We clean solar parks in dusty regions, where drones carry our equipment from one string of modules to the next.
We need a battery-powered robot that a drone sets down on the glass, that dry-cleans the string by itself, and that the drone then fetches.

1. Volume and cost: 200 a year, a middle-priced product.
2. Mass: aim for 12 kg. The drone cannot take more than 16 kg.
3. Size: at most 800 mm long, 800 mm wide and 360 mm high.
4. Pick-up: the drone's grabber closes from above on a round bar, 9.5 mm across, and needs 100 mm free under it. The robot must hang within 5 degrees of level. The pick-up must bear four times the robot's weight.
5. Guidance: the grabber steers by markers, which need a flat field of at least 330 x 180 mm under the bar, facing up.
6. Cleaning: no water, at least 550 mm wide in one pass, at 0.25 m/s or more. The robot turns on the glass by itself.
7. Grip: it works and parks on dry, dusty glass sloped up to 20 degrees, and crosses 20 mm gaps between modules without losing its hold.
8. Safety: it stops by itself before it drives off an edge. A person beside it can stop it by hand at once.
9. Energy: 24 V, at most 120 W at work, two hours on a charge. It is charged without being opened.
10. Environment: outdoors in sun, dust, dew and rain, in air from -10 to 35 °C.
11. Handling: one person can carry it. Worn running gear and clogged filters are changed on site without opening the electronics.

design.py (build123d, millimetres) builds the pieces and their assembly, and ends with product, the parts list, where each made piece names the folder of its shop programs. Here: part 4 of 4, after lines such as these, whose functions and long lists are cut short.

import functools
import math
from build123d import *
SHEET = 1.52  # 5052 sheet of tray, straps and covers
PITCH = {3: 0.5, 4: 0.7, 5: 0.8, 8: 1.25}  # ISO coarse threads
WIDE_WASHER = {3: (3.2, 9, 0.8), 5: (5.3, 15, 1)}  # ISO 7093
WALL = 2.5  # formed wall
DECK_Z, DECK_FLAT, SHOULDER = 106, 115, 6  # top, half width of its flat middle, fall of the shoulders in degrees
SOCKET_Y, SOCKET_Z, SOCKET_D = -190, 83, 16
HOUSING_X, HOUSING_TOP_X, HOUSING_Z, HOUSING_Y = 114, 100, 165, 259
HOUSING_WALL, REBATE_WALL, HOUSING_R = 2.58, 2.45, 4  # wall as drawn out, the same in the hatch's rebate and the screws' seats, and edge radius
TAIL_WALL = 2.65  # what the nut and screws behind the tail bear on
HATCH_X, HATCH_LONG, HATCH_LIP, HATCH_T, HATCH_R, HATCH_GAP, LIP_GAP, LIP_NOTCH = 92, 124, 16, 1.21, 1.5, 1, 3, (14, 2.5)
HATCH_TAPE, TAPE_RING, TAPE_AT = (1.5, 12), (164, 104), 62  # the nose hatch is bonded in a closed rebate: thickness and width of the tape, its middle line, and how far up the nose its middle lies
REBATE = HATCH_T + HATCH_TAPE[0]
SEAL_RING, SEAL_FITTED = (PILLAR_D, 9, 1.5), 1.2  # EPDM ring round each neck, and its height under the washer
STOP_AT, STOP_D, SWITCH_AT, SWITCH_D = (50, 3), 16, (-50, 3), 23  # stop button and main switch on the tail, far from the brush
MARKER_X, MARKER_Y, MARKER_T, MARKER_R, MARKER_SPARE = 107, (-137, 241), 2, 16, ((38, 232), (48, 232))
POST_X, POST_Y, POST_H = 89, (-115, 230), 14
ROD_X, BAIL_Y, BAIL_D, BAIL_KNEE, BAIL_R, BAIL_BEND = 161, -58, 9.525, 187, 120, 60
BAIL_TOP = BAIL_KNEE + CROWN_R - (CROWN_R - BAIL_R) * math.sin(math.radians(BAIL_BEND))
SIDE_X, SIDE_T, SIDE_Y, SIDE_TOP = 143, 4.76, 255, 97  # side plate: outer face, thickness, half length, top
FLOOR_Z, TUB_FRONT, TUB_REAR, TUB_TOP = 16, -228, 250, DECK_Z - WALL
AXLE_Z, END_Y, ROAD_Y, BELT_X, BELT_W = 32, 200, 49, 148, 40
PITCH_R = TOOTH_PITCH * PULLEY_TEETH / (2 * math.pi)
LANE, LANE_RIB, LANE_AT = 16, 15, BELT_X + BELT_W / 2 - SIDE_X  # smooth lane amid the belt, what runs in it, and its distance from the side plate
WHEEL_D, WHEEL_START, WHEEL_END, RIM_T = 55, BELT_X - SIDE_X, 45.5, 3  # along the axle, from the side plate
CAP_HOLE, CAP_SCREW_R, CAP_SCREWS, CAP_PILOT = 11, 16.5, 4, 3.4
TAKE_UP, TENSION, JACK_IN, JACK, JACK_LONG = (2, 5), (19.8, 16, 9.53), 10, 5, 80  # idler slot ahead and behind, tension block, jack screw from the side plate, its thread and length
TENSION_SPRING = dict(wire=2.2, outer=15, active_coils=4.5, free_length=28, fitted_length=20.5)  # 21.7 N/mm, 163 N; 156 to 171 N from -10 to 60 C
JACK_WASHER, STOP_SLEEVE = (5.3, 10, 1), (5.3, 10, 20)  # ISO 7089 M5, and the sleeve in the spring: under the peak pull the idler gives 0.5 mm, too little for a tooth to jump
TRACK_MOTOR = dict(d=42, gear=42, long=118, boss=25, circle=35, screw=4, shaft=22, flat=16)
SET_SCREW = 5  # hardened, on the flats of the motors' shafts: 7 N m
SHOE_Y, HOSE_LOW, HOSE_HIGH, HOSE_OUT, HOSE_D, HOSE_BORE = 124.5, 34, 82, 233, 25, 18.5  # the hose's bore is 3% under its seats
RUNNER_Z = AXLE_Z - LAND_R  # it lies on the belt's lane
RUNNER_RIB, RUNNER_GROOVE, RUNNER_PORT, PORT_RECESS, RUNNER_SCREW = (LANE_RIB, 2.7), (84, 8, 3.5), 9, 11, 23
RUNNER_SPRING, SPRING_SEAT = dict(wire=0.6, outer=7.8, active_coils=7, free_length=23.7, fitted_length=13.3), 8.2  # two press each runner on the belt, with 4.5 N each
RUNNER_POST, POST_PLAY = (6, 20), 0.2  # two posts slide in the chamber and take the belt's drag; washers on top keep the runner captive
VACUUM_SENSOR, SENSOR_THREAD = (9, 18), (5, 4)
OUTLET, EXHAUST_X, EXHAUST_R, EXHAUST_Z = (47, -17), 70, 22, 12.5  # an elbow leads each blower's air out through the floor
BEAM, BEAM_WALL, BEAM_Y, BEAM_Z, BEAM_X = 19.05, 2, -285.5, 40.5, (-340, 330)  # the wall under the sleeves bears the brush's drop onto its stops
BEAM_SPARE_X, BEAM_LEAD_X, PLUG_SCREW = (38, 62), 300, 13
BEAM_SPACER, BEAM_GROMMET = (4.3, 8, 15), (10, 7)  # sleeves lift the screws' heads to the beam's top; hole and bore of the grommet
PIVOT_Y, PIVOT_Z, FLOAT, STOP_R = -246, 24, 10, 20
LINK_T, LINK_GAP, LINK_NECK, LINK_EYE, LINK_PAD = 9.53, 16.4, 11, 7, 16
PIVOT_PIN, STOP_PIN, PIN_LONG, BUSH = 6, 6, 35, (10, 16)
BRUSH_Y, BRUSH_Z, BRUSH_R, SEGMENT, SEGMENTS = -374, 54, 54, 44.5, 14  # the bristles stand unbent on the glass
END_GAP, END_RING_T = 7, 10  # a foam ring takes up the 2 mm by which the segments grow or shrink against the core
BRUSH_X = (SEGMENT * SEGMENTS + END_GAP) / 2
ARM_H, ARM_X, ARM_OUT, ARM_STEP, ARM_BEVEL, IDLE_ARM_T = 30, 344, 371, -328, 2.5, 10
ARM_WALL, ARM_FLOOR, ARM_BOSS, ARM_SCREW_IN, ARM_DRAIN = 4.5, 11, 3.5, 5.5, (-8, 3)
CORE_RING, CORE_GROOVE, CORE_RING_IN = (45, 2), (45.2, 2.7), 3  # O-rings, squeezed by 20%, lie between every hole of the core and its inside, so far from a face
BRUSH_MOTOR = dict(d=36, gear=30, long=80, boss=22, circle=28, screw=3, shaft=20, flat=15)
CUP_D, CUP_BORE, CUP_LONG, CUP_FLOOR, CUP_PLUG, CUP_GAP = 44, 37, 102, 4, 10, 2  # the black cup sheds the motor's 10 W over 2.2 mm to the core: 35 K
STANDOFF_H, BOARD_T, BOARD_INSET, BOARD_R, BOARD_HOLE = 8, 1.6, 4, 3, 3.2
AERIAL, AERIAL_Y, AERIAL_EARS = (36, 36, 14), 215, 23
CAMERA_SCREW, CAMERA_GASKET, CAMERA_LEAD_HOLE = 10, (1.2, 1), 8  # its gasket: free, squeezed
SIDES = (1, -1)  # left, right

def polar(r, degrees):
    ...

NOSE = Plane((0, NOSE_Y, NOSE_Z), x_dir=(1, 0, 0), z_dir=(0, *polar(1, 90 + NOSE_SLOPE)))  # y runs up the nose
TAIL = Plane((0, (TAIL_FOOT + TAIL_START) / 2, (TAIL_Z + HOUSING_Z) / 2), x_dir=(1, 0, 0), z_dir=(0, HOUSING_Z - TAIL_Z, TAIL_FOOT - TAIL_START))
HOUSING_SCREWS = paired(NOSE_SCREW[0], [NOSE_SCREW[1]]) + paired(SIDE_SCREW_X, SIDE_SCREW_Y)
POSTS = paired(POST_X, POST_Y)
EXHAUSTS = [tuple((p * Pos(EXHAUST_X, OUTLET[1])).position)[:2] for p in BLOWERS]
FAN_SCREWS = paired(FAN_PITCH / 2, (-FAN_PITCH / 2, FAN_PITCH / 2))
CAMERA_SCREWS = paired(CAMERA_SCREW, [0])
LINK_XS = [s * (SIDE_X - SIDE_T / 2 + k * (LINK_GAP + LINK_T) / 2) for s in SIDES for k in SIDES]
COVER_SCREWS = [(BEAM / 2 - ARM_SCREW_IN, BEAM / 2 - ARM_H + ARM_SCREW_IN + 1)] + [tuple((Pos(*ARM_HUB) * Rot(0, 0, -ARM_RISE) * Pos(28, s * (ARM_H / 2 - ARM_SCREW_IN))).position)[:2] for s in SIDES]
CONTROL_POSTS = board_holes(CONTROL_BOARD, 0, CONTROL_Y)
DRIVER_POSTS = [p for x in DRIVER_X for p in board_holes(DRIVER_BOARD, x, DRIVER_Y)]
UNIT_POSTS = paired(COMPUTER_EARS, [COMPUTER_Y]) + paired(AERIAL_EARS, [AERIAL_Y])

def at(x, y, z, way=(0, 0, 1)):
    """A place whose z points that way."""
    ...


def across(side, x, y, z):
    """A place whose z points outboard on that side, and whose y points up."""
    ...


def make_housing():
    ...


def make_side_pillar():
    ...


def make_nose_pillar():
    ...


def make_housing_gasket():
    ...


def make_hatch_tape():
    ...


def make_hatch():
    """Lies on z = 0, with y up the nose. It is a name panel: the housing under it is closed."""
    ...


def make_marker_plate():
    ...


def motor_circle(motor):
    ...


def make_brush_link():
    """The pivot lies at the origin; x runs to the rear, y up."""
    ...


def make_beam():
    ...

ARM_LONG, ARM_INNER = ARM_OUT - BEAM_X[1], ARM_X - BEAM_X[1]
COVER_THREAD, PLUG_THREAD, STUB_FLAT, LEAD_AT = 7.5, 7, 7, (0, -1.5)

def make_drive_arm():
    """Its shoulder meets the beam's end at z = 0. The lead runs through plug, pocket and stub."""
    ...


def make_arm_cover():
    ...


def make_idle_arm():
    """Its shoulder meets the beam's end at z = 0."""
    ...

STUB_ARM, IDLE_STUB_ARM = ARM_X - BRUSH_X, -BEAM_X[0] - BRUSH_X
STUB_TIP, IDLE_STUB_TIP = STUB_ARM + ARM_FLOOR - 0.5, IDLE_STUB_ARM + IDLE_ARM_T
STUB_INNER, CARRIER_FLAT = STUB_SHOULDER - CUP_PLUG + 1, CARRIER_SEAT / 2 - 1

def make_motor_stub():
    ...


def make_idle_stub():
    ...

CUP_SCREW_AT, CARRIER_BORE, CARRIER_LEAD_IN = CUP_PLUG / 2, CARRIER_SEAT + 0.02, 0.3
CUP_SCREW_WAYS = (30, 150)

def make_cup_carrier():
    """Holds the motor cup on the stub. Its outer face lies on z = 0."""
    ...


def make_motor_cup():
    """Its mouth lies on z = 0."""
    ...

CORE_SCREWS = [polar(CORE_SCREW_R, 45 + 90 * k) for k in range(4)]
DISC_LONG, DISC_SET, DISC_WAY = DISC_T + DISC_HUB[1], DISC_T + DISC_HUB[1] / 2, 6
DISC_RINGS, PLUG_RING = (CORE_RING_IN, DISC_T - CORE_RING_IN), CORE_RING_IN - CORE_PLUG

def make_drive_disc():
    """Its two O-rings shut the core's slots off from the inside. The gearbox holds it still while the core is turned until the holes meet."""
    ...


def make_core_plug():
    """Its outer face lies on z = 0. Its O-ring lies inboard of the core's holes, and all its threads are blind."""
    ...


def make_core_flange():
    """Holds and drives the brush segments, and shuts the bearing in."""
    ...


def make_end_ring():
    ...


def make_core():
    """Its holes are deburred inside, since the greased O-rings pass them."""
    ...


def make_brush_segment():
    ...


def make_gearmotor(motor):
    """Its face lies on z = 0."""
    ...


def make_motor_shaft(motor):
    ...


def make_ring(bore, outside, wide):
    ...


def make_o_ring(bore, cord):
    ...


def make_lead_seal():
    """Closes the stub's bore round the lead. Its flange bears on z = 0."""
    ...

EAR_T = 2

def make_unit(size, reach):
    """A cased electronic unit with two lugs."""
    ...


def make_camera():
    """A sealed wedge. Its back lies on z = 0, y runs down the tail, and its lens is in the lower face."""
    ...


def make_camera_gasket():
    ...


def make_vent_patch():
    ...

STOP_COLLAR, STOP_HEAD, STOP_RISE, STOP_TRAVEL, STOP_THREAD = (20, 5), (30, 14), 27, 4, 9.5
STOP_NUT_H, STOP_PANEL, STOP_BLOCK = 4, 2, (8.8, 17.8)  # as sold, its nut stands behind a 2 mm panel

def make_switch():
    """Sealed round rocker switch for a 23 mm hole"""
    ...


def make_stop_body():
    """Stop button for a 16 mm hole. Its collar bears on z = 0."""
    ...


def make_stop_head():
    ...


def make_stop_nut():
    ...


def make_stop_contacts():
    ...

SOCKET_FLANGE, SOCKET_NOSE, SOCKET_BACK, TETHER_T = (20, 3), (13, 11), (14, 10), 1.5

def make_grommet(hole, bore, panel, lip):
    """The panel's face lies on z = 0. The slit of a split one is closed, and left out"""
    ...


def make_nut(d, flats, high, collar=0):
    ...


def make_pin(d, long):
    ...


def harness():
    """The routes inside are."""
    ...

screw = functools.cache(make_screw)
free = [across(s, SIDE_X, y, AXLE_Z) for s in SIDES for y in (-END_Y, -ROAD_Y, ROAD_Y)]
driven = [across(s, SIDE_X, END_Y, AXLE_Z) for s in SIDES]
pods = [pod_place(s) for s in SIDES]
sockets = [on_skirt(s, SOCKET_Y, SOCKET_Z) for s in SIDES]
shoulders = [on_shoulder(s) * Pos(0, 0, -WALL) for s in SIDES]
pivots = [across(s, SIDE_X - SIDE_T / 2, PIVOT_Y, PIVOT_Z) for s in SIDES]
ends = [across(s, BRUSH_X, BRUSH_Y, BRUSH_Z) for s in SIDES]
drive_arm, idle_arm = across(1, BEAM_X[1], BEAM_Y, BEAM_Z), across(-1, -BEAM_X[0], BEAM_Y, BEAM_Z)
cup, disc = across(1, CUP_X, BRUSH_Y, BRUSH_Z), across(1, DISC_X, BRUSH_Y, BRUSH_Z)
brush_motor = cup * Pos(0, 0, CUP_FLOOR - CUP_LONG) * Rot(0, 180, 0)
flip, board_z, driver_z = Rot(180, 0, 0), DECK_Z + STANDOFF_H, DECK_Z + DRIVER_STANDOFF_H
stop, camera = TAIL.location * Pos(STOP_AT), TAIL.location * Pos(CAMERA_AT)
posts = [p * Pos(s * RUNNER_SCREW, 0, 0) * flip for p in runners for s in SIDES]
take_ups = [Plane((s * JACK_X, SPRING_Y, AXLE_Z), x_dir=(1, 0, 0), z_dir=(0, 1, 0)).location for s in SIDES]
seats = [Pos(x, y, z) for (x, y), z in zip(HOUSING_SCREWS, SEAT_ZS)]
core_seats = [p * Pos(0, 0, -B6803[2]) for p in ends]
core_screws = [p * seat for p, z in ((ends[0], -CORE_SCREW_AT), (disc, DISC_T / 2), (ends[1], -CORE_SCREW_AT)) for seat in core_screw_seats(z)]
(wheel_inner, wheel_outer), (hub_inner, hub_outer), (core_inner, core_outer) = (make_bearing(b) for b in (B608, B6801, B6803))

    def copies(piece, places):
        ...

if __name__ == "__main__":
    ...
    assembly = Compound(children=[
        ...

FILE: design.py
        Pos(0, AERIAL_Y, board_z) * make_unit(AERIAL, AERIAL_EARS),  # Satellite aerial-1
        *copies(screw("ISO7380", 3, 8), [Pos(x, y, z) for spots, z in ((CONTROL_POSTS, board_z + BOARD_T), (DRIVER_POSTS, driver_z + BOARD_T), (UNIT_POSTS, board_z + EAR_T)) for x, y in spots]),  # Board screw
        Location() * make_housing(),  # Housing-1
        Pos(0, 0, DECK_Z) * make_housing_gasket(),  # Housing gasket-1
        *copies(make_nose_pillar(), [Pos(x, y, TUB_TOP) for x, y in HOUSING_SCREWS[:2]]),  # Nose pillar
        *copies(make_side_pillar(), [Pos(x, y, TUB_TOP) for x, y in HOUSING_SCREWS[2:]]),  # Side pillar
        *copies(make_ring(*SEAL_RING), seats),  # Sealing washer
        *copies(make_ring(*WIDE_WASHER[3]), [p * Pos(0, 0, SEAL_FITTED) for p in seats]),  # Housing washer
        *copies(screw("ISO7380", 3, 6), [p * Pos(0, 0, SEAL_FITTED + WIDE_WASHER[3][2]) for p in seats]),  # Housing screw
        camera * Pos(0, 0, CAMERA_GASKET[1]) * make_camera(),  # Line camera-1
        camera * make_camera_gasket(),  # Camera gasket-1
        *copies(screw("ISO7380", 3, 10), [camera * Pos(x, y, -TAIL_WALL) * flip for x, y in CAMERA_SCREWS]),  # Camera screw
        TAIL.location * Pos(SWITCH_AT) * make_switch(),  # Main switch-1
        stop * make_stop_body(),  # Stop button-1
        stop * make_stop_head(),  # Stop button head-1
        stop * Pos(0, 0, STOP_PANEL - TAIL_WALL) * make_stop_nut(),  # Stop button nut-1
        stop * make_stop_contacts(),  # Stop button contacts-1
        NOSE.location * Pos(0, TAPE_AT, -REBATE) * make_hatch_tape(),  # Hatch tape-1
        NOSE.location * Pos(0, 0, -HATCH_T) * make_hatch(),  # Nose hatch-1
        *copies(make_nut(3, 5.5, POST_H), [Pos(x, y, HOUSING_Z) for x, y in POSTS]),  # Marker post
        *copies(screw("ISO7380", 3, 8), [Pos(x, y, HOUSING_Z - HOUSING_WALL) * flip for x, y in POSTS]),  # Post screw
        Pos(0, 0, HOUSING_Z + POST_H) * make_marker_plate(),  # Marker plate-1
        *copies(screw("ISO7380", 3, 8), [Pos(x, y, HOUSING_Z + POST_H + MARKER_T) for x, y in POSTS]),  # Marker screw
        *copies(make_ring(PIVOT_PIN + 0.04, *BUSH), [p * Pos(0, 0, -BUSH[1] / 2) for p in pivots]),  # Pivot bush
        *copies(make_brush_link(), [across(1, x - LINK_T / 2, PIVOT_Y, PIVOT_Z) for x in LINK_XS]),  # Brush link
        *copies(make_pin(PIVOT_PIN, PIN_LONG), [p * Pos(0, 0, -PIN_LONG / 2) for p in pivots]),  # Pivot pin
        *copies(make_pin(STOP_PIN, PIN_LONG), [p * Pos(0, STOP_R, -PIN_LONG / 2) for p in pivots]),  # Stop pin
        Pos(0, BEAM_Y, BEAM_Z) * make_beam(),  # Brush beam-1
        Pos(BEAM_LEAD_X, BEAM_Y, BEAM_Z + BEAM / 2) * make_grommet(*BEAM_GROMMET, BEAM_WALL, 2),  # Beam grommet-1
        *copies(make_ring(*BEAM_SPACER), [Pos(x, BEAM_Y, BEAM_Z - BEAM / 2 + BEAM_WALL) for x in LINK_XS]),  # Beam spacer
        *copies(screw("ISO7380", 4, 30), [Pos(x, BEAM_Y, BEAM_Z - BEAM / 2 + BEAM_WALL + BEAM_SPACER[2]) for x in LINK_XS]),  # Beam screw
        drive_arm * make_drive_arm(),  # Drive arm-1
        idle_arm * make_idle_arm(),  # Idle arm-1
        *copies(screw("ISO7380", 3, 6), [p * at(0, BEAM / 2, -PLUG_SCREW, (0, 1, 0)) for p in (drive_arm, idle_arm)]),  # Plug screw
        drive_arm * Pos(0, 0, ARM_LONG) * make_arm_cover(),  # Arm cover-1
        *copies(screw("ISO7380", 3, 8), [drive_arm * Pos(x, y, ARM_LONG + SHEET) for x, y in COVER_SCREWS]),  # Cover screw
        ends[0] * make_motor_stub(),  # Motor stub-1
        ends[0] * Pos(0, 0, STUB_INNER) * make_lead_seal(),  # Lead seal-1
        ends[1] * make_idle_stub(),  # Idle stub-1
        ends[1] * Pos(0, 0, IDLE_STUB_TIP) * make_vent_patch(),  # Vent patch-1
        *copies(screw("ISO4026", 4, 6), [p * at(0, -STUB_FLAT - 6, z, (0, -1, 0)) for p, z in zip(ends, (STUB_ARM + ARM_FLOOR / 2, IDLE_STUB_ARM + IDLE_ARM_T / 2))]),  # Stub set screw
        cup * make_cup_carrier(),  # Cup carrier-1
        cup * at(0, -CARRIER_FLAT - 8, -CUP_SCREW_AT, (0, -1, 0)) * screw("ISO4026", 4, 8),  # Carrier set screw-1
        disc * at(0, 3 + 8, DISC_SET, (0, 1, 0)) * screw("ISO4026", SET_SCREW, 8),  # Disc set screw-1
        cup * make_motor_cup(),  # Motor cup-1
        *copies(screw("ISO7380", 3, 8), [cup * at(*polar(CUP_D / 2, a), -CUP_SCREW_AT, (*polar(1, a), 0)) for a in CUP_SCREW_WAYS]),  # Cup screw
        brush_motor * make_gearmotor(BRUSH_MOTOR),  # Brush motor-1
        brush_motor * make_motor_shaft(BRUSH_MOTOR),  # Brush motor shaft-1
        *copies(screw("ISO7380", 3, 10), [brush_motor * Pos(x, y, CUP_FLOOR) for x, y in motor_circle(BRUSH_MOTOR)]),  # Brush motor screw
        disc * make_drive_disc(),  # Drive disc-1
        across(1, 0, BRUSH_Y, BRUSH_Z) * make_core(),  # Brush core-1
        *copies(make_core_plug(), ends),  # Core plug
        *copies(make_o_ring(*CORE_RING), [p * Pos(0, 0, PLUG_RING) for p in ends] + [disc * Pos(0, 0, z) for z in DISC_RINGS]),  # Core ring
        *copies(core_inner, core_seats),  # Core bearing inner
        *copies(core_outer, core_seats),  # Core bearing outer
        *copies(screw("ISO4762", 3, 6), core_screws),  # Core screw
        *copies(make_core_flange(), ends),  # Core flange
        *copies(screw("ISO7380", 3, 8), [p * Pos(x, y, SHEET) for p in ends for x, y in CORE_SCREWS]),  # Flange screw
        *copies(make_brush_segment(), [across(1, BRUSH_X - (k + 1) * SEGMENT, BRUSH_Y, BRUSH_Z) for k in range(SEGMENTS)]),  # Brush segment
        ends[1] * Pos(0, 0, 1 - END_RING_T) * make_end_ring(),  # End ring-1
    ])

    def c(piece, first=1, last=None):
        """Names of the copies first to last."""
        return [f"{piece}-{k}" for k in range(first, (last or first) + 1)]

    def nth(piece, k, each=1):
        """The copies that belong to the k-th of several like places."""
        return c(piece, k * each + 1, (k + 1) * each)

    def made(name, material, finish, *threads):
        return {name: {"folder": name.lower().replace(" ", "_"), "material": material, "finish": finish, **({"threads": list(threads)} if threads else {})}}

    def bought(names, what, **more):
        stainless = {"material": "stainless steel A2", "finish": "stainless steel"} if what.startswith(("ISO", "CLINCH", "STANDOFF", "STUD")) else {}
        return {name: {"bought": what, **stainless, **more} for name in names.split(", ")}

    def thread(d, start, end, male=False, pitch=None):
        return {"male": male, "d": d, "pitch": pitch or PITCH[d], "from": list(start), "to": list(end)}

    def put(names, way, travel=60):
        return {"put": names, "from": list(way), "travel": travel}

    def first(names):
        return {"put": names}

    def group(name, steps, way, travel=60):
        return [{"group": name, "steps": steps}, put(["@" + name], way, travel)]

    def motor_threads(motor):
        return [thread(motor["screw"], (x, y, 0), (x, y, -8)) for x, y in motor_circle(motor)]

    def bearing(name, k):
        return c(name + " bearing inner", k) + c(name + " bearing outer", k)

    def spring(name, place, sizes, body="chassis"):
        return {"copy": name, "from": [body, list(place.position)], "to": ["chassis", list((place * Pos(0, 0, sizes["fitted_length"])).position)]}

    def driven_by(mm):
        return {"roll": mm, **{track: math.degrees(mm / PITCH_R) for track in TRACKS}}

    def way_of(place, sign=1):
        return [sign * v for v in Plane(place).z_dir]

    UP, DOWN, LEFT, RIGHT, AHEAD, ASTERN = (0, 0, 1), (0, 0, -1), (1, 0, 0), (-1, 0, 0), (0, -1, 0), (0, 1, 0)
    ALU, BENT_ALU, STAINLESS, SPRING_WIRE = "aluminium 6061-T6", "aluminium 5052-H32", "stainless steel 303", "stainless steel 304"
    GREY, DARK, BLACK, GREEN = "#c9d0d2 plastic", "#3a3b3e anodised aluminium", "black plastic", "#35c79a plastic"
    HARDENED = {"material": "alloy steel, class 45H", "finish": "blackened steel"}
    FREE_NAMES = [f"{side} {wheel}" for side in ("left", "right") for wheel in ("idler", "front road wheel", "rear road wheel")]
    TRACKS = ("left track", "right track")
    TRACK_GEARMOTOR = "brushless planetary gear motor 42 mm, 24 V 50 W, 27:1, 110 rpm, 2.7 N m, Hall encoder, spring brake 0.1 N m"
    BRUSH_GEARMOTOR = "brushless planetary gear motor 36 mm, 24 V 40 W, 10:1, 300 rpm, 0.8 N m, Hall encoder, thermal cut-out"
    STOP_BUTTON = "emergency stop button 16 mm, 30 mm head, twist release, 1 NC"
    LINE_CAMERA = "USB camera 5 V in a wedge case, 90 degree lens, IP67, with panel gasket"
    FILTER_KIT = "fan filter 60 mm, with guard, washable mat and louvred snap-on cover, IP54"
    SOCKET = "circular connector M16, 8 pins, 5 A, IP67, panel socket"
    DUST_CAP = "tethered screw cap with panel seal for an M16 socket"
    CHARGER = "circular connector M16, 3 pins, 10 A, IP67, charge socket"
    sleeve_gap = TENSION_SPRING["fitted_length"] - STOP_SLEEVE[2]
    socket_thread = [thread(SOCKET_D, (0, 0, -TETHER_T - WALL), (0, 0, SOCKET_FLANGE[1]), True, 1)]
    nut_thread = [thread(SOCKET_D, (0, 0, 0), (0, 0, SOCKET_FLANGE[1]), pitch=1)]
    nose_thread = [thread(SOCKET_NOSE[0], (0, 0, SOCKET_NOSE[1]), (0, 0, SOCKET_FLANGE[1]), True, 1)]
    plug_thread = [thread(SOCKET_NOSE[0], (0, 0, 0), (0, 0, SOCKET_NOSE[1] - SOCKET_FLANGE[1]), pitch=1)]
    cap_thread = [thread(SOCKET_NOSE[0], (0, 0, TETHER_T + SOCKET_FLANGE[1] + 1), (0, 0, TETHER_T + SOCKET_NOSE[1]), pitch=1)]

    # Every screw that ends in metal goes in with medium thread lock; those that pass through ASA take a nylon patch instead.
    # So do the jack screws, which the springs keep loaded: each is drawn up until its sleeve closes, and backed off by 5/8 of a turn.
    order = [first(c("Tray")), {"put": c("Clinch nut", 1, 2) + c("Clinch nut", 5, 6), "path": [[0, 0, -8], [0, -40, 0]]}, {"put": c("Clinch nut", 3, 4) + c("Clinch nut", 7, 8), "path": [[0, 0, -8], [0, -40, 0], [0, 0, 40]]}]
    order += [put(c("Clinch nut", 9, 18), UP, 8), put(c("Floor standoff", 1, 4), DOWN, 12), put(c("Blower pad", 1, 2), UP, 20)]
    order += [put(c("Fan"), AHEAD), put(c("Fan guard"), ASTERN), put(c("Fan screw", 1, 4), ASTERN, 25)]
    order += [{"put": nth("Fan nut", k), "path": [[0, -9, 0], [-x, 0, 0], [0, -30, 0], [0, 0, 70]]} for k, (x, _) in enumerate(FAN_SCREWS)] + [put(c("Fan filter cover"), ASTERN, 20)]
    both_sides = list(enumerate(((1, LEFT, RIGHT), (-1, RIGHT, LEFT))))
    for k, (s, out, inward) in both_sides:
        order += [put(nth("Side plate", k), out), put(nth("Tray screw", k, 8), inward, 12), put(nth("Pivot bush", k), out, 20)]
        if k == 0:  # the idler shaft goes in before the second side plate
            order += group("idler shaft", [first(c("Idler shaft")), put(c("Slide bush"), LEFT), put(c("Slide bush", 2), RIGHT)], RIGHT)
        order += [{"put": nth("Track motor", k) + nth("Track motor shaft", k), "path": [[-s * 25, 0, 0], [0, -30, 12], [0, 0, 120]]}, put(nth("Drive shaft", k), out)]
    for k, (s, out, inward) in both_sides:
        order += group(f"hub {k + 1}", [first(nth("Drive hub", k)), put(bearing("Hub", k + 1), out), put(nth("Hub ring", k), out, 10)], out)
        order += [put(nth("Hub screw", k, 4), out), put(nth("Shaft set screw", k), DOWN, 40), put(nth("Hub spacer", k), out), put(nth("Key", k), UP, 10), put(nth("Tension guide", k), inward, 25), put(nth("Guide screw", k, 2), out, 25)]
        order += [put(nth("Spring washer", k), ASTERN, 15), *group(f"spring {k + 1}", [first(nth("Tension spring", k)), put(nth("Stop sleeve", k), ASTERN, 30)], UP, 40), put(nth("Tension block", k), UP, 20)]
        order += [put(nth("Jack washer", k), AHEAD, 25), put(nth("Jack screw", k), AHEAD, JACK_LONG + 5), put(nth("Axle", k, 2), out), put(nth("Axle nut", k, 2), inward, 25), put(nth("Vacuum sensor", k, 2), inward, 20)]
        order += [put(nth("Rear edge sensor", k), out), put(nth("Sensor screw", k, 2), out), put(nth("Grommet", k) + nth("Small grommet", k, 2), UP, 20)]
        order += [put(c("Brush link", 2 * k + 1, 2 * k + 2), AHEAD), put(nth("Pivot pin", k) + nth("Stop pin", k), out)]
        order += group(f"shell block {k + 1}", [first(nth("Shell block", k)), put(nth("Block insert", k, 4), way_of(shoulders[k]), 12)], UP)
        order += [put(nth("Block bolt", k), inward, 30), put(nth("Block nut", k), out, 20)]
        order += group(f"blower {k + 1}", [first(nth("Blower", k)), put(nth("Exhaust elbow", k), out, 30)], UP, 120)
    order += [put(c("Floor screw", 1, 4), UP, 20), put(c("Hose tee", 1, 2), UP)]
    for k, (s, out, inward) in both_sides:  # each inner clip is threaded on before its pipe enters the tee
        order += [put(nth("Air pipe", k, 2), out, 200), {"put": nth("Pipe clip", k, 4)[::2], "in_place": "threaded"}, put(nth("Pipe clip", k, 4)[1::2], out)]
    order += [put(c("Crossmember"), UP), put(c("Deck rib", 1, 2), UP)]
    for k, (s, out, inward) in both_sides:
        order += [put(nth("Lift rail", k), out), put(nth("Rail screw", k, 2) + nth("Lift screw", k, 3), out)]
    deck = [first(c("Deck shell")), put(c("Tub seal", 1, 2), DOWN, 120)]
    for k, (pod, socket, cap) in enumerate((("Left pod", "Brush socket", "Open dust cap"), ("Right pod", "Charge socket", "Shut dust cap"))):
        out, inward = way_of(sockets[k]), way_of(sockets[k], -1)
        deck += group(f"pod {k + 1}", [first(c(pod)), put(nth("Ultrasonic edge sensor", k), way_of(pods[k], -1)), put(nth("Pod nut", k, 2), way_of(pods[k]), 30)], out)
        deck += [put(nth("Pod screw", k, 2), inward, 20), put(c(socket), inward, 25), put(c(socket + " nut"), out, 20), {"put": c(cap), "in_place": "opened"}]  # the cap's ring goes on before the nut
    order += group("deck", deck, UP, 120)
    order += [put(nth("Shell screw", k, 4), way_of(shoulders[k]), 20) for k in (0, 1)]
    order += [put(c("Bail") + c("Handle", 1, 2), UP)] + [{"put": nth("Bail screw", k) + nth("Handle screw", k, 2), "path": [[-s * 70, 0, 0], [0, 0, -90]]} for k, s in enumerate(SIDES)]
    order += [put(c("Nose pillar", 1, 2) + c("Side pillar", 1, 4), UP, 20)]
    for k, (s, out, inward) in both_sides:  # the tracks go on, and come off for a new belt, under the arches with the deck in place
        under_pod = [[s * (WHEEL_END - WHEEL_START + 1), 0, 0], [0, 0, -70]]
        order += [{"put": nth("Track belt", k), "path": [[0, 0, -8], [s * (BELT_W - 2), 0, 0], [0, 0, -70]]}]
        for n in range(3 * k, 3 * k + 3):
            order += [{"group": f"wheel {n + 1}", "steps": [first(nth("Wheel", n)), put(bearing("Wheel", 2 * n + 1), out), put(nth("Wheel spacer", n), out), put(bearing("Wheel", 2 * n + 2), out)]}, {"put": [f"@wheel {n + 1}"], "path": under_pod}]
        order += [put(nth("Drive pulley", k), out), put(nth("End washer", k, 3) + nth("Pulley washer", k), out), put(nth("End screw", k, 3) + c("End screw", 7 + k), out)]
        for n in (2 * k, 2 * k + 1):
            runner = [first(nth("Runner", n)), put(nth("Runner post", n, 2), UP, 20), put(nth("Runner screw", n, 2), DOWN, 20), put(nth("Runner bellows", n), UP, 20), put(nth("Runner spring", n, 2), UP, 30)]
            shoe = [first(nth("Suction chamber", n)), put(nth("Tapping ring", n), inward, 10), put([f"@runner {n + 1}"], DOWN, 30), put(nth("Keeper washer", n, 2), UP, 20), put(nth("Keeper screw", n, 2), UP, 20)]
            order += [{"group": f"runner {n + 1}", "steps": runner}, {"group": f"shoe {n + 1}", "steps": shoe}, {"put": [f"@shoe {n + 1}"], "path": [[0, 0, RUNNER_RIB[1]], [s * 80, 0, 0]]}]
        order += [put(nth("Chamber washer", k, 4), out), put(nth("Chamber screw", k, 4), out), {"put": nth("Wheel cap", k, 3) + c("Wheel cap", 7 + k), "path": [[s * 2 * CAP_PILOT, 0, 0], [0, 0, -70]]}, put(nth("Cap screw", k, 12) + nth("Cap screw", 6 + k, 4), out)]
        order += [put(nth("Intake filter", k, 2), out), put(nth("Hose", k, 2), out)]
    order += [{"group": "shelf", "steps": [first(c("Board shelf")), put(c("Shelf standoff", 1, 8) + c("Driver standoff", 1, 12), DOWN, 12), put(c("Heat pad", 1, 3), UP, 15)]}]

    order += [{"put": ["@shelf"], "path": [[0, 0, 80], [0, -400, 0]]}, put(c("Shelf screw", 1, 6), UP, 15)]
    order += [put(c("Control board") + c("Driver board", 1, 3) + c("Vision computer") + c("Satellite aerial"), UP, 30), put(c("Board screw", 1, 20), UP, 15)]
    housing = [first(c("Housing")), put(c("Hatch tape"), NOSE.z_dir, 20), put(c("Nose hatch"), NOSE.z_dir, 20)]
    housing += [put(c("Camera gasket"), TAIL.z_dir, 20), put(c("Line camera"), TAIL.z_dir, 20), put(c("Camera screw", 1, 2), -TAIL.z_dir, 15)]
    housing += [put(c("Marker post", 1, 4), UP, 20), put(c("Post screw", 1, 4), DOWN, 20)]
    housing += [put(c("Main switch"), TAIL.z_dir, 30), put(c("Stop button") + c("Stop button head"), TAIL.z_dir, 20), put(c("Stop button nut"), -TAIL.z_dir, 15), put(c("Stop button contacts"), -TAIL.z_dir, 15)]
    order += [{"group": "housing", "steps": housing}] + [{"put": [name], "path": [[0, 0, 60], [0, -500, 0]]} for name in ("Housing gasket-1", "@housing")]
    order += [put(c("Sealing washer", 1, 6), UP), put(c("Housing washer", 1, 6), UP), put(c("Housing screw", 1, 6), UP), {"put": c("Marker plate"), "path": [[0, 0, 20], [0, -400, 0]]}, put(c("Marker screw", 1, 4), UP, 15)]
    battery = [first(c("Battery hatch")), put(c("Strap stud", 1, 4), DOWN, 12), put(c("Battery pad") + c("Belly gasket"), UP), put(c("Battery"), UP), put(c("Battery pad", 2), UP), put(c("Battery strap"), UP)]
    battery += [put(c("Strap washer", 1, 4), UP, 20), put(c("Strap nut", 1, 4), UP, 20)]
    order += group("battery", battery + [put(c("Battery plug", 1, 2), UP, 20)], DOWN, 90) + [put(c("Hatch screw", 1, 10), DOWN, 15)]
    motor = [first(c("Motor cup")), put(c("Brush motor") + c("Brush motor shaft"), LEFT, 130), put(c("Brush motor screw", 1, 4), RIGHT, 30), put(c("Drive disc"), RIGHT, 30), put(c("Disc set screw"), UP, 25), put(c("Core ring", 3, 4), RIGHT, 30)]
    brush = [first(c("Motor stub"))] + group("drive plug", [first(c("Core plug")), put(c("Core ring"), RIGHT, 20), put(bearing("Core", 1), LEFT), put(c("Core flange"), LEFT), put(c("Flange screw", 1, 4), LEFT, 15)], RIGHT)
    brush += [put(c("Cup carrier"), RIGHT), put(c("Carrier set screw"), DOWN, 20), put(c("Lead seal"), RIGHT, 20)] + group("brush motor", motor, RIGHT) + [put(c("Cup screw", k + 1), (0, *polar(1, a)), 15) for k, a in enumerate(CUP_SCREW_WAYS)]
    brush += [put(c("Brush core"), RIGHT, 160)] + group("idle plug", [first(c("Core plug", 2)), put(c("Core ring", 2), LEFT, 20), put(bearing("Core", 2), RIGHT)], RIGHT)
    brush += [put(nth("Core screw", k), way_of(p), 15) for k, p in enumerate(core_screws)]
    brush += [put(nth("Brush segment", k), RIGHT, (SEGMENTS - k) * SEGMENT + 10) for k in range(SEGMENTS)]
    brush += [put(c("End ring"), RIGHT), put(c("Core flange", 2), RIGHT), put(c("Flange screw", 5, 8), RIGHT, 15), put(c("Idle stub"), RIGHT), put(c("Drive arm"), LEFT), put(c("Brush beam"), RIGHT), put(c("Beam grommet"), UP, 10), put(c("Idle arm"), RIGHT)]
    brush += [put(c("Plug screw", 1, 2), UP, 15), put(c("Stub set screw", 1, 2), DOWN, 15), put(c("Vent patch"), RIGHT, 10), put(c("Arm cover"), LEFT, 20), put(c("Cover screw", 1, 3), LEFT, 15), put(c("Beam spacer", 1, 4), UP, 25)]
    order += group("brush unit", brush, AHEAD, 100) + [put(c("Beam screw", 1, 4), UP, 40), put(c("Brush plug"), way_of(sockets[0]), 30)]

    product = {
        "name": "Tracked solar panel cleaning robot with roller brush",
        "yearly": 200,
        "pieces": {
            **made("Deck shell", "ASA", GREY), **made("Housing", "ASA", GREY), **made("Left pod", "ASA", GREY), **made("Right pod", "ASA", GREY),
            **made("Nose pillar", STAINLESS, "stainless steel"), **made("Side pillar", STAINLESS, "stainless steel"), **made("Shell block", "ASA", BLACK),
            **made("Nose hatch", BENT_ALU, "#c9d0d2 paint"), **made("Marker plate", "phenolic laminate", "#4c4d52 plastic"),
            **made("Bail", "aluminium 7075-T6", "black paint"), **made("Handle", ALU, "clear anodised aluminium"),
            **made("Tray", BENT_ALU, "aluminium"), **made("Board shelf", BENT_ALU, "aluminium"), **made("Battery strap", BENT_ALU, "aluminium"), **made("Battery hatch", BENT_ALU, "aluminium"), **made("Deck rib", BENT_ALU, "aluminium"),
            **made("Battery pad", "foam", "black foam"), **made("End ring", "foam", "black foam"), **made("Housing gasket", "foam", "#b4babc foam"),  # closed-cell EPDM
            **made("Tub seal", "foam", "black foam"), **made("Belly gasket", "foam", "black foam"), **made("Hatch tape", "foam", "#b4babc foam"),  # the tape is double-sided acrylic foam
            **made("Runner bellows", "silicone", "black rubber"), **made("Runner spring", SPRING_WIRE, "stainless steel"), **made("Tension spring", SPRING_WIRE, "stainless steel"),
            **made("Idler shaft", "aluminium 7075-T6", DARK), **made("Slide bush", "acetal (POM)", BLACK),
            **made("Side plate", ALU, DARK), **made("Crossmember", ALU, "aluminium"), **made("Lift rail", ALU, "aluminium"),
            **made("Drive hub", ALU, "aluminium"), **made("Hub spacer", ALU, "aluminium"), **made("Drive shaft", STAINLESS, "stainless steel"), **made("Drive pulley", ALU, DARK),
            **made("Wheel", "acetal (POM)", BLACK), **made("Wheel spacer", ALU, "aluminium"), **made("Wheel cap", ALU, "#85878b anodised aluminium"),
            **made("Axle", STAINLESS, "stainless steel"), **made("Tension block", ALU, "aluminium"), **made("Tension guide", ALU, "aluminium"),
            **made("Suction chamber", "ASA", BLACK), **made("Runner", "acetal (POM)", "#b9b6ac plastic"), **made("Air pipe", ALU, "aluminium"),
            **made("Brush link", ALU, DARK), **made("Brush beam", "aluminium 6063-T6", DARK), **made("Drive arm", ALU, DARK), **made("Idle arm", ALU, DARK), **made("Arm cover", BENT_ALU, DARK),
            **made("Motor stub", ALU, "aluminium"), **made("Idle stub", ALU, "aluminium"), **made("Cup carrier", ALU, "aluminium"), **made("Motor cup", ALU, DARK),
            **made("Drive disc", ALU, "aluminium"), **made("Brush core", ALU, DARK), **made("Core plug", ALU, "aluminium"), **made("Core flange", BENT_ALU, "black paint"),
            **made("Control board", "FR4", "green"), **made("Driver board", "FR4", "green"),
            **bought("Track motor", TRACK_GEARMOTOR, material="steel and zinc", finish="steel", grams=610, threads=motor_threads(TRACK_MOTOR)),
            **bought("Track motor shaft", TRACK_GEARMOTOR, material="steel C45", finish="steel", grams=12),
            **bought("Brush motor", BRUSH_GEARMOTOR, material="steel and zinc", finish="steel", grams=340, threads=motor_threads(BRUSH_MOTOR)),
            **bought("Brush motor shaft", BRUSH_GEARMOTOR, material="steel C45", finish="steel", grams=11),
            **bought("Track belt", "timing belt T10, 40 wide, endless, 980 long, 98 teeth, steel cords, perforated, with 2.3 mm grip facing", material="rubber", finish="#1f4a40 rubber", grams=240, flexible=True),  # polyurethane under the rubber facing
            **bought("Brush segment", "roller brush segment 108 x 44.5, bore 51, soft nylon bristles on a PP hub", material="nylon bristle", finish="#141416 plastic", grams=42, flexible=True),  # only the bristles bend
            **bought("Hose", "silicone hose elbow 180 degrees, for 19 mm pipe", material="silicone", finish="#2c2d30 rubber", grams=40),
            **bought("Hose tee", "silicone hose tee, 19 mm run, 26 mm branch", material="silicone", finish="black rubber", grams=25),
            **bought("Exhaust elbow", "silicone hose elbow 90 degrees, for 19 mm pipe", material="silicone", finish="black rubber", grams=18),
            **bought("Intake filter", "thimble filter for a 16 mm bore, 40 long, 40 micron mesh, with pull tab", material="PP", finish="white plastic", grams=2),
            **bought("Battery plug", "keyed power plug, 2 poles, 30 A", material="PA6", finish="yellow plastic", grams=6),
            **bought("Sealing washer", "EPDM washer M5, 5 x 9 x 1.5", material="rubber EPDM", finish="black rubber", grams=0.08),
            **bought("Housing washer, Keeper washer", "large washer ISO 7093 M3", material="stainless steel", finish="stainless steel", grams=0.35),
            **bought("Spring washer", "large washer ISO 7093 M5", material="stainless steel", finish="stainless steel", grams=1.2),
            **bought("Stop sleeve", "aluminium round spacer M5 x 20, plain, outside 10", material=ALU, finish="aluminium", grams=3),
            **bought("Vacuum sensor", "vacuum sensor 0 to -100 kPa, 24 V, output 1 to 5 V, M5 male with seal", material="PBT-GF30", finish=BLACK, grams=4, threads=[thread(SENSOR_THREAD[0], (0, 0, 0), (0, 0, -SENSOR_THREAD[1]), True)]),
            **bought("Fan", "axial fan 60 x 60 x 25, 24 V 2 W, 38 m3/h, IP55", material="PBT-GF30", finish=BLACK, grams=64),
            **bought("Fan guard", FILTER_KIT, material="PA6", finish=BLACK, grams=5), **bought("Fan filter cover", FILTER_KIT, material="PA6", finish=BLACK, grams=9),
            **bought("Blower pad", "self-adhesive thermal gap pad, round, 40 x 2, 3 W/mK", material="acrylic rubber", finish="grey rubber", grams=7),
            **bought("Vent patch", "self-adhesive vent, 10 mm, IP67: ePTFE membrane on a polyester backing with a ring of acrylic adhesive", material="polyester", finish="black plastic", grams=0.03),
            **bought("Blower", "brushless bypass suction blower 24 V 30 W, 10 kPa, for wet air, sealed motor in an aluminium case, with its own driver", material="PA6-GF30", finish=BLACK, grams=110),
            **bought("Battery", "lithium battery pack 24 V 12 Ah, 288 Wh, with protection board, fuse and thermistor", material="lithium cells", finish="blue plastic", grams=1600),
            **bought("Vision computer", "vision computer 24 V 8 W with radio and inertial unit", material="ABS", finish=BLACK, grams=130),
            **bought("Satellite aerial", "GNSS patch antenna 3.3 V", material="ABS", finish=BLACK, grams=30),
            **bought("Line camera", LINE_CAMERA, material="ABS", finish=BLACK, grams=40, threads=[thread(3, (x, y, 0), (x, y, 7)) for x, y in CAMERA_SCREWS]),
            **bought("Camera gasket", LINE_CAMERA, material="rubber EPDM", finish="black rubber", grams=1),
            **bought("Ultrasonic edge sensor", "ultrasonic sensor M18, 24 V, 20 to 150 mm", material="PBT-GF30", finish=BLACK, grams=15),
            **bought("Rear edge sensor", "infrared distance sensor 24 V, 20 x 31 x 11", material="PBT-GF30", finish=BLACK, grams=12),
            **bought("Main switch", "round rocker switch, hole 23, on-off, 20 A 24 V DC, IP65", material="PA6", finish=BLACK, grams=9),
            **bought("Stop button", STOP_BUTTON, material="PA6", finish=BLACK, grams=5, threads=[thread(STOP_D, (0, 0, -STOP_THREAD), (0, 0, -0.5), True, 1)]),
            **bought("Stop button nut", STOP_BUTTON, material="PA6", finish=BLACK, grams=1.5, threads=[thread(STOP_D, (0, 0, -STOP_PANEL), (0, 0, -STOP_PANEL - STOP_NUT_H), pitch=1)]),
            **bought("Stop button head", STOP_BUTTON, material="PA6", finish="red plastic", grams=6), **bought("Stop button contacts", STOP_BUTTON, material="PA6", finish=BLACK, grams=5),
            **bought("Heat pad", "self-adhesive acrylic thermal gap pad 30 x 24 x 5, 3 W/mK", material="acrylic rubber", finish="grey rubber", grams=10),
            **bought("Brush socket", SOCKET, material="PA6", finish=BLACK, grams=8, threads=socket_thread + nose_thread),
            **bought("Brush socket nut", SOCKET, material="PA6", finish=BLACK, grams=1, threads=nut_thread),
            **bought("Charge socket", CHARGER, material="PA6", finish=BLACK, grams=8, threads=socket_thread + nose_thread),
            **bought("Charge socket nut", CHARGER, material="PA6", finish=BLACK, grams=1, threads=nut_thread),
            **bought("Brush plug", "circular connector M16, 8 pins, 5 A, IP67, cable plug", material="PA6", finish="#45474b plastic", grams=14, threads=plug_thread),
            **bought("Open dust cap", DUST_CAP, material="TPU", finish=GREEN, grams=2), **bought("Shut dust cap", DUST_CAP, material="TPU", finish=GREEN, grams=2, threads=cap_thread),
            **bought("Grommet", "split rubber grommet for a 10 mm hole, bore 5.5, 5 mm panel", material="rubber", finish="black rubber", grams=0.8),
            **bought("Small grommet", "split rubber grommet for a 7 mm hole, bore 3, 5 mm panel", material="rubber", finish="black rubber", grams=0.5),
            **bought("Beam grommet", "rubber grommet for a 10 mm hole, 10 x 7, 2 mm panel", material="rubber", finish="black rubber", grams=0.5, flexible=True),
            **bought("Lead seal", "cable seal for a 9 mm bore and a 5.5 mm cable", material="silicone", finish="black rubber", grams=0.5),
            **bought("Core ring", "ORING 45x2", material="rubber NBR", finish="black rubber"), **bought("Tapping ring", "ORING 6x1.5", material="rubber EPDM", finish="black rubber"),
            **bought("Hub ring", "snap ring for a 21 mm bore, SB 21, groove 21.8 x 1.1", material="stainless spring steel 301", finish="stainless steel", grams=0.7, flexible=True),
            **bought("Pipe clip", "shaft circlip DIN 471 19 x 1.2, groove 18 x 1.3", material="stainless spring steel 301", finish="stainless steel", grams=1.2, flexible=True),
            **bought("Runner post", "aluminium round spacer M3 x 20, threaded, outside 6", material=ALU, finish="aluminium", grams=1.2, threads=[thread(3, (0, 0, 0), (0, 0, RUNNER_POST[1]))]),
            **bought("Beam spacer", "aluminium round spacer M4 x 15, plain, outside 8", material=ALU, finish="aluminium", grams=1.45),
            **bought("Pivot bush", "sintered bronze bush 6 x 10 x 16", material="sintered bronze", finish="bronze", grams=5),
            **bought("Key", "parallel key DIN 6885 A 4 x 4 x 16", material="stainless steel", finish="stainless steel", grams=1.9),
            **bought("End washer", "large washer ISO 7093 M4", material="stainless steel", finish="stainless steel", grams=0.8),
            **bought("Pulley washer", "penny washer M4, 16 x 1.2", material="stainless steel", finish="stainless steel", grams=1.8),
            **bought("Marker post", "hexagon standoff M3 x 14, tapped through", material="stainless steel", finish="stainless steel", grams=2, threads=[thread(3, (0, 0, 0), (0, 0, POST_H))]),
            **bought("Wheel bearing inner, Wheel bearing outer", "BEARING 608"), **bought("Hub bearing inner, Hub bearing outer", "BEARING 6801"), **bought("Core bearing inner, Core bearing outer", "BEARING 6803"),
            **bought("Block insert", "INSERT M4x6"), **bought("Clinch nut", "CLINCH M3"), **bought("Floor standoff, Shelf standoff", "STANDOFF M3x8"), **bought("Driver standoff", "STANDOFF M3x6"),
            **bought("Pivot pin, Stop pin", "ISO2338 6x35"), **bought("Strap stud", "STUD M4x10"),
            **bought("Axle nut", "ISO7040 M8"), **bought("Block nut, Fan nut, Strap nut", "ISO10511 M4"), **bought("Pod nut", "ISO4032 M3"),
            **bought("Jack screw", "ISO4017 M5x80"), **bought("Jack washer", "ISO7089 M5"), **bought("Chamber washer, Strap washer", "ISO7089 M4"),
            **bought("Core screw", "ISO4762 M3x6"), **bought("Sensor screw", "ISO4762 M3x16"), **bought("Rail screw", "ISO4762 M4x20"), **bought("Block bolt", "ISO4762 M4x25"),
            **bought("Lift screw, Handle screw", "ISO4762 M4x30"), **bought("Bail screw", "ISO4762 M5x30"), **bought("Housing screw", "ISO7380 M3x6", finish="blackened steel"), **bought("Chamber screw", "ISO4762 M4x8", finish="blackened steel"),
            **bought("Plug screw, Keeper screw", "ISO7380 M3x6"), **bought("Floor screw, Hatch screw, Runner screw, Shelf screw, Board screw, Post screw, Marker screw, Cover screw, Cup screw", "ISO7380 M3x8"),
            **bought("Flange screw", "ISO7380 M3x8", finish="blackened steel"), **bought("Brush motor screw, Camera screw", "ISO7380 M3x10"), **bought("Pod screw", "ISO7380 M3x12"), **bought("Tray screw", "ISO7380 M4x6"), **bought("Guide screw, Fan screw", "ISO7380 M4x16"),
            **bought("End screw", "ISO7380 M4x12", finish="blackened steel"), **bought("Shell screw", "ISO7380 M4x10", finish="blackened steel"), **bought("Beam screw", "ISO7380 M4x30", finish="blackened steel"),
            **bought("Cap screw", "ISO10642 M3x10"), **bought("Hub screw", "ISO10642 M4x16"),
            **bought("Shaft set screw", "ISO4026 M5x5", **HARDENED), **bought("Disc set screw", "ISO4026 M5x8", **HARDENED), **bought("Stub set screw", "ISO4026 M4x6"), **bought("Carrier set screw", "ISO4026 M4x8"),
        },
        "bodies": {
            "chassis": c("Tray"),
            **{name: nth("Track motor shaft", k) + nth("Drive shaft", k) + nth("Shaft set screw", k) + nth("Hub bearing inner", k) + nth("Hub spacer", k) + nth("Key", k) + nth("Drive pulley", k)
               + nth("Pulley washer", k) + nth("End screw", 6 + k) + nth("Wheel cap", 6 + k) + nth("Cap screw", 6 + k, CAP_SCREWS) for k, name in enumerate(TRACKS)},
            **{name: nth("Wheel", k) + nth("Wheel bearing outer", k, 2) + nth("Wheel spacer", k) + nth("Wheel cap", k) + nth("Cap screw", k, CAP_SCREWS) for k, name in enumerate(FREE_NAMES)},
            "idler shaft": c("Idler shaft") + c("Slide bush", 1, 2) + c("Spring washer", 1, 2) + [n for k in (0, 3) for n in nth("Wheel bearing inner", k, 2) + nth("End washer", k) + nth("End screw", k)],
            "brush frame": c("Brush link", 1, 4) + c("Pivot pin", 1, 2) + c("Stop pin", 1, 2) + c("Brush beam") + c("Beam grommet") + c("Beam spacer", 1, 4) + c("Beam screw", 1, 4) + c("Drive arm") + c("Idle arm") + c("Plug screw", 1, 2)
            + c("Arm cover") + c("Cover screw", 1, 3) + c("Motor stub") + c("Lead seal") + c("Idle stub") + c("Vent patch") + c("Stub set screw", 1, 2) + c("Cup carrier") + c("Carrier set screw") + c("Motor cup") + c("Cup screw", 1, 2)
            + c("Brush motor") + c("Brush motor screw", 1, 4) + c("Core bearing inner", 1, 2),
            "brush": c("Brush motor shaft") + c("Drive disc") + c("Disc set screw") + c("Brush core") + c("Core plug", 1, 2) + c("Core bearing outer", 1, 2) + c("Core ring", 1, 4) + c("Core screw", 1, 6)
            + c("Core flange", 1, 2) + c("Flange screw", 1, 8) + c("Brush segment", 1, SEGMENTS) + c("End ring"),
            "stop button": c("Stop button head"),
        },
        "joins": [
            *[[n, "Tray-1", "press"] for n in c("Clinch nut", 1, 18) + c("Floor standoff", 1, 4)], *[[n, "Battery hatch-1", "press"] for n in c("Strap stud", 1, 4)],
            *[[n, "Board shelf-1", "press"] for n in c("Shelf standoff", 1, 8) + c("Driver standoff", 1, 12)], ["Main switch-1", "Housing-1", "snap"],
            *[[n, f"Wheel-{k + 1}", "press"] for k in range(6) for n in nth("Wheel bearing outer", k, 2)],
            *[[n, f"Shell block-{k + 1}", "press"] for k in (0, 1) for n in nth("Block insert", k, 4)],  # melted in
            *[[f"Pivot bush-{k}", f"Side plate-{k}", "press"] for k in (1, 2)], ["Ultrasonic edge sensor-1", "Left pod-1", "glue"], ["Ultrasonic edge sensor-2", "Right pod-1", "glue"],
            *[[f"{pin}-{k + 1}", n, "press"] for k in (0, 1) for pin in ("Pivot pin", "Stop pin") for n in nth("Brush link", k, 2)],
            # The silicone is stretched over its seats, and the vacuum draws it tighter
            *[[f"Hose-{k}", f"{n}-{k}", "press"] for k in range(1, 5) for n in ("Suction chamber", "Air pipe", "Intake filter")],
            *[[f"Hose tee-{k}", n, "press"] for k in (1, 2) for n in (f"Blower-{k}", f"Air pipe-{k}", f"Air pipe-{k + 2}")],
            *[[f"Exhaust elbow-{k}", n, "press"] for k in (1, 2) for n in (f"Blower-{k}", "Tray-1")], ["Lead seal-1", "Motor stub-1", "press"],
            *[[n, "Battery-1", "press"] for n in c("Battery plug", 1, 2)],  # their contacts grip; they are drawn as one body
            *[[f"Runner bellows-{k}", f"{n}-{k}", "press"] for k in range(1, 5) for n in ("Suction chamber", "Runner")],
            *[[n, "Tray-1", "glue"] for n in c("Blower pad", 1, 2)], *[[n, "Board shelf-1", "glue"] for n in c("Heat pad", 1, 3)],
            *[[n, "Deck shell-1", "glue"] for n in c("Housing gasket") + c("Tub seal", 1, 2)], *[[n, "Battery hatch-1", "glue"] for n in c("Battery pad") + c("Belly gasket")],
            ["Battery pad-2", "Battery strap-1", "glue"], ["Hatch tape-1", "Nose hatch-1", "glue"], ["Hatch tape-1", "Housing-1", "glue"], ["Vent patch-1", "Idle stub-1", "glue"],
        ],
        "joints": [
            {"name": "take-up", "type": "slide", "on": "chassis", "moves": "idler shaft", "at": [0, -END_Y, AXLE_Z], "axis": ASTERN, "range": [-TAKE_UP[0], sleeve_gap], "holds_by": "load"},  # the springs push it ahead into the belts
            *[{"name": name, "type": "hinge", "on": "idler shaft" if "idler" in name else "chassis", "moves": name, "at": list(p.position), "axis": LEFT} for name, p in zip((*TRACKS, *FREE_NAMES), driven + free)],
            {"name": "brush float", "type": "hinge", "on": "chassis", "moves": "brush frame", "at": [0, PIVOT_Y, PIVOT_Z], "axis": RIGHT, "range": [-FLOAT, FLOAT], "holds_by": "load", "lifted": True},  # its weight lays it on the glass with 20 N; it drops only past a module's edge, or under the drone
            {"name": "brush", "type": "hinge", "on": "brush frame", "moves": "brush", "at": [0, BRUSH_Y, BRUSH_Z], "axis": RIGHT},  # it turns against the tracks, and sweeps the dust ahead
            {"name": "stop button", "type": "slide", "on": "chassis", "moves": "stop button", "at": list(stop.position), "axis": list(-TAIL.z_dir), "range": [0, STOP_TRAVEL], "holds_by": ["Stop button head-1", "Stop button-1"]},
        ],
        "stops": [{"joint": "brush float", "at": s * FLOAT, "between": ["Stop pin-1", "Side plate-1"]} for s in SIDES]
        + [{"joint": "take-up", "at": -TAKE_UP[0], "between": ["Slide bush-1", "Side plate-1"]}, {"joint": "take-up", "at": sleeve_gap, "between": ["Spring washer-1", "Stop sleeve-1"]}],
        "springs": [spring(f"Tension spring-{k}", p, TENSION_SPRING, "idler shaft") for k, p in enumerate(take_ups, 1)] + [spring(f"Runner spring-{k}", p, RUNNER_SPRING) for k, p in enumerate(posts, 1)],
        "couples": [{"follows": name, "drive": TRACKS[k // 3], "between": nth("Wheel", k) + nth("Drive pulley", k // 3), "belt": f"Track belt-{k // 3 + 1}"} for k, name in enumerate(FREE_NAMES)],
        "rolls": {"along": AHEAD, "wheels": []},
        "drives": [
            *[{"joint": name, "by": nth("Track motor", k) + nth("Track motor shaft", k), "rated": 2.7, "peak": 4, "speed": 660, "brake": True} for k, name in enumerate(TRACKS)],
            {"joint": "brush", "by": ["Brush motor-1", "Brush motor shaft-1"], "rated": 0.8, "peak": 2, "speed": 1800},
        ],
        # Rails: 24 V battery (BMS 20 A) - main switch - control board, fuse 15 A. From it, each with its own fuse: vision computer 1 A; four edge sensors, four vacuum sensors and the stop loop 0.5 A;
        # fan 0.5 A; two blowers 3 A; 3.3 V 1 A (converter; controller); behind relay K1, the three drivers 5 A each; behind relay K2, both brakes and the coil of relay K3, 1 A. Each driver makes 5 V for its gate and Hall sensors.
        # K2 closes first and charges the drivers' capacitors through 15 ohms; K1 follows. The controller reads both rails back, and does not start on a welded contact.
        # Left and right track motor with Hall encoder and brake: driver boards 1 and 2, 2.1 A rated, 4 A peak, through 3 x 0.75 + 7 x 0.25 mm2 to the motors' rear ends.
        # Brush motor with Hall sensors: driver board 3, 1.7 A rated, 4 A peak, through 3 x 0.5 + 5 x 0.14 mm2, the left socket, the plug, the beam, the arm and the stub.
        # Two Hall lines of each motor go on to the controller, which counts them with their sign. Each bridge alternates between driving and braking, so that its duty sets the speed, downhill too.
        # Blowers: supply, speed and tacho lines from the control board, 1.3 A each at most. Ultrasonic, infrared and vacuum sensors: inputs of the control board. Camera and aerial: the computer.
        # The vacuum is read in each shoe, ahead of its filter, against a zero taken with the blowers off. A shoe counts as holding from 8 kPa, since the throttles keep some vacuum in an open one.
        # If both pairs read less, or a shoe for more than 200 mm of travel, the robot stops on its brakes and calls the drone, which does not let go of it until all four read more.
        # At 20% charge the robot parks and calls the drone. In reverse it runs at 0.1 m/s at most, and the rear edge sensors let a gap of 20 mm pass.
        # The stop button, on two wires to the control board, and the watchdog each drop both relays: K1 cuts the drives' supply, K2 closes the spring brakes and switches the bridges off. K3, on driver board 3, drops with K2 and shorts the brush motor's windings. The blowers run on.
        # The right socket charges the battery through its protection board.
        "cables": harness(),
        "order": order,
        "show": [
            {"move": {"brush": 1080}, "seconds": 0.8, "steady": True},
            {"move": {"brush": 4320, **driven_by(400)}, "seconds": 2.2, "steady": True},
            {"move": {"brush": 5040, **driven_by(470), "brush float": FLOAT}, "seconds": 0.6, "steady": True},
            {"move": {"brush": 5760, **driven_by(540), "brush float": 0}, "seconds": 0.6, "steady": True},
            {"move": {"brush": 8280, **driven_by(360)}, "seconds": 1.8, "steady": True},
        ],
        "spec": {
            "grams": 12000,
            "volts": 24, "watts": 120, "run_hours": 2, "use": "outdoor",  # at work: blowers 24 W with the belts' holes covered, brush 27, tracks 34, brakes 10, electronics 15, fan 2; 2.05 h on 80% of the battery. Peak 230 W
            "loads": [{"on": "Bail-1", "newtons": 535, "way": UP, "at": [0, BAIL_Y, BAIL_TOP]}, {"on": "Handle-1", "newtons": 140, "way": UP}],  # four times its weight on the drone's hook, all of it on one handle
            # Gaskets keep rain and spray out of housing and tub; the fan breathes through a filter under the rear skirt, and the tub drains at its lowest point. What the blowers draw off the glass stays in pipes and hoses, and leaves through the floor.
            "flows": [{"of": "air", "bar": 0.1, "in": [SIDE_X + LANE_AT, e * SHOE_Y, RUNNER_Z + 2], "out": [*mouth, EXHAUST_Z + 2], "bore": 7} for e, mouth in zip((-1, 1), EXHAUSTS)],
        },
    }
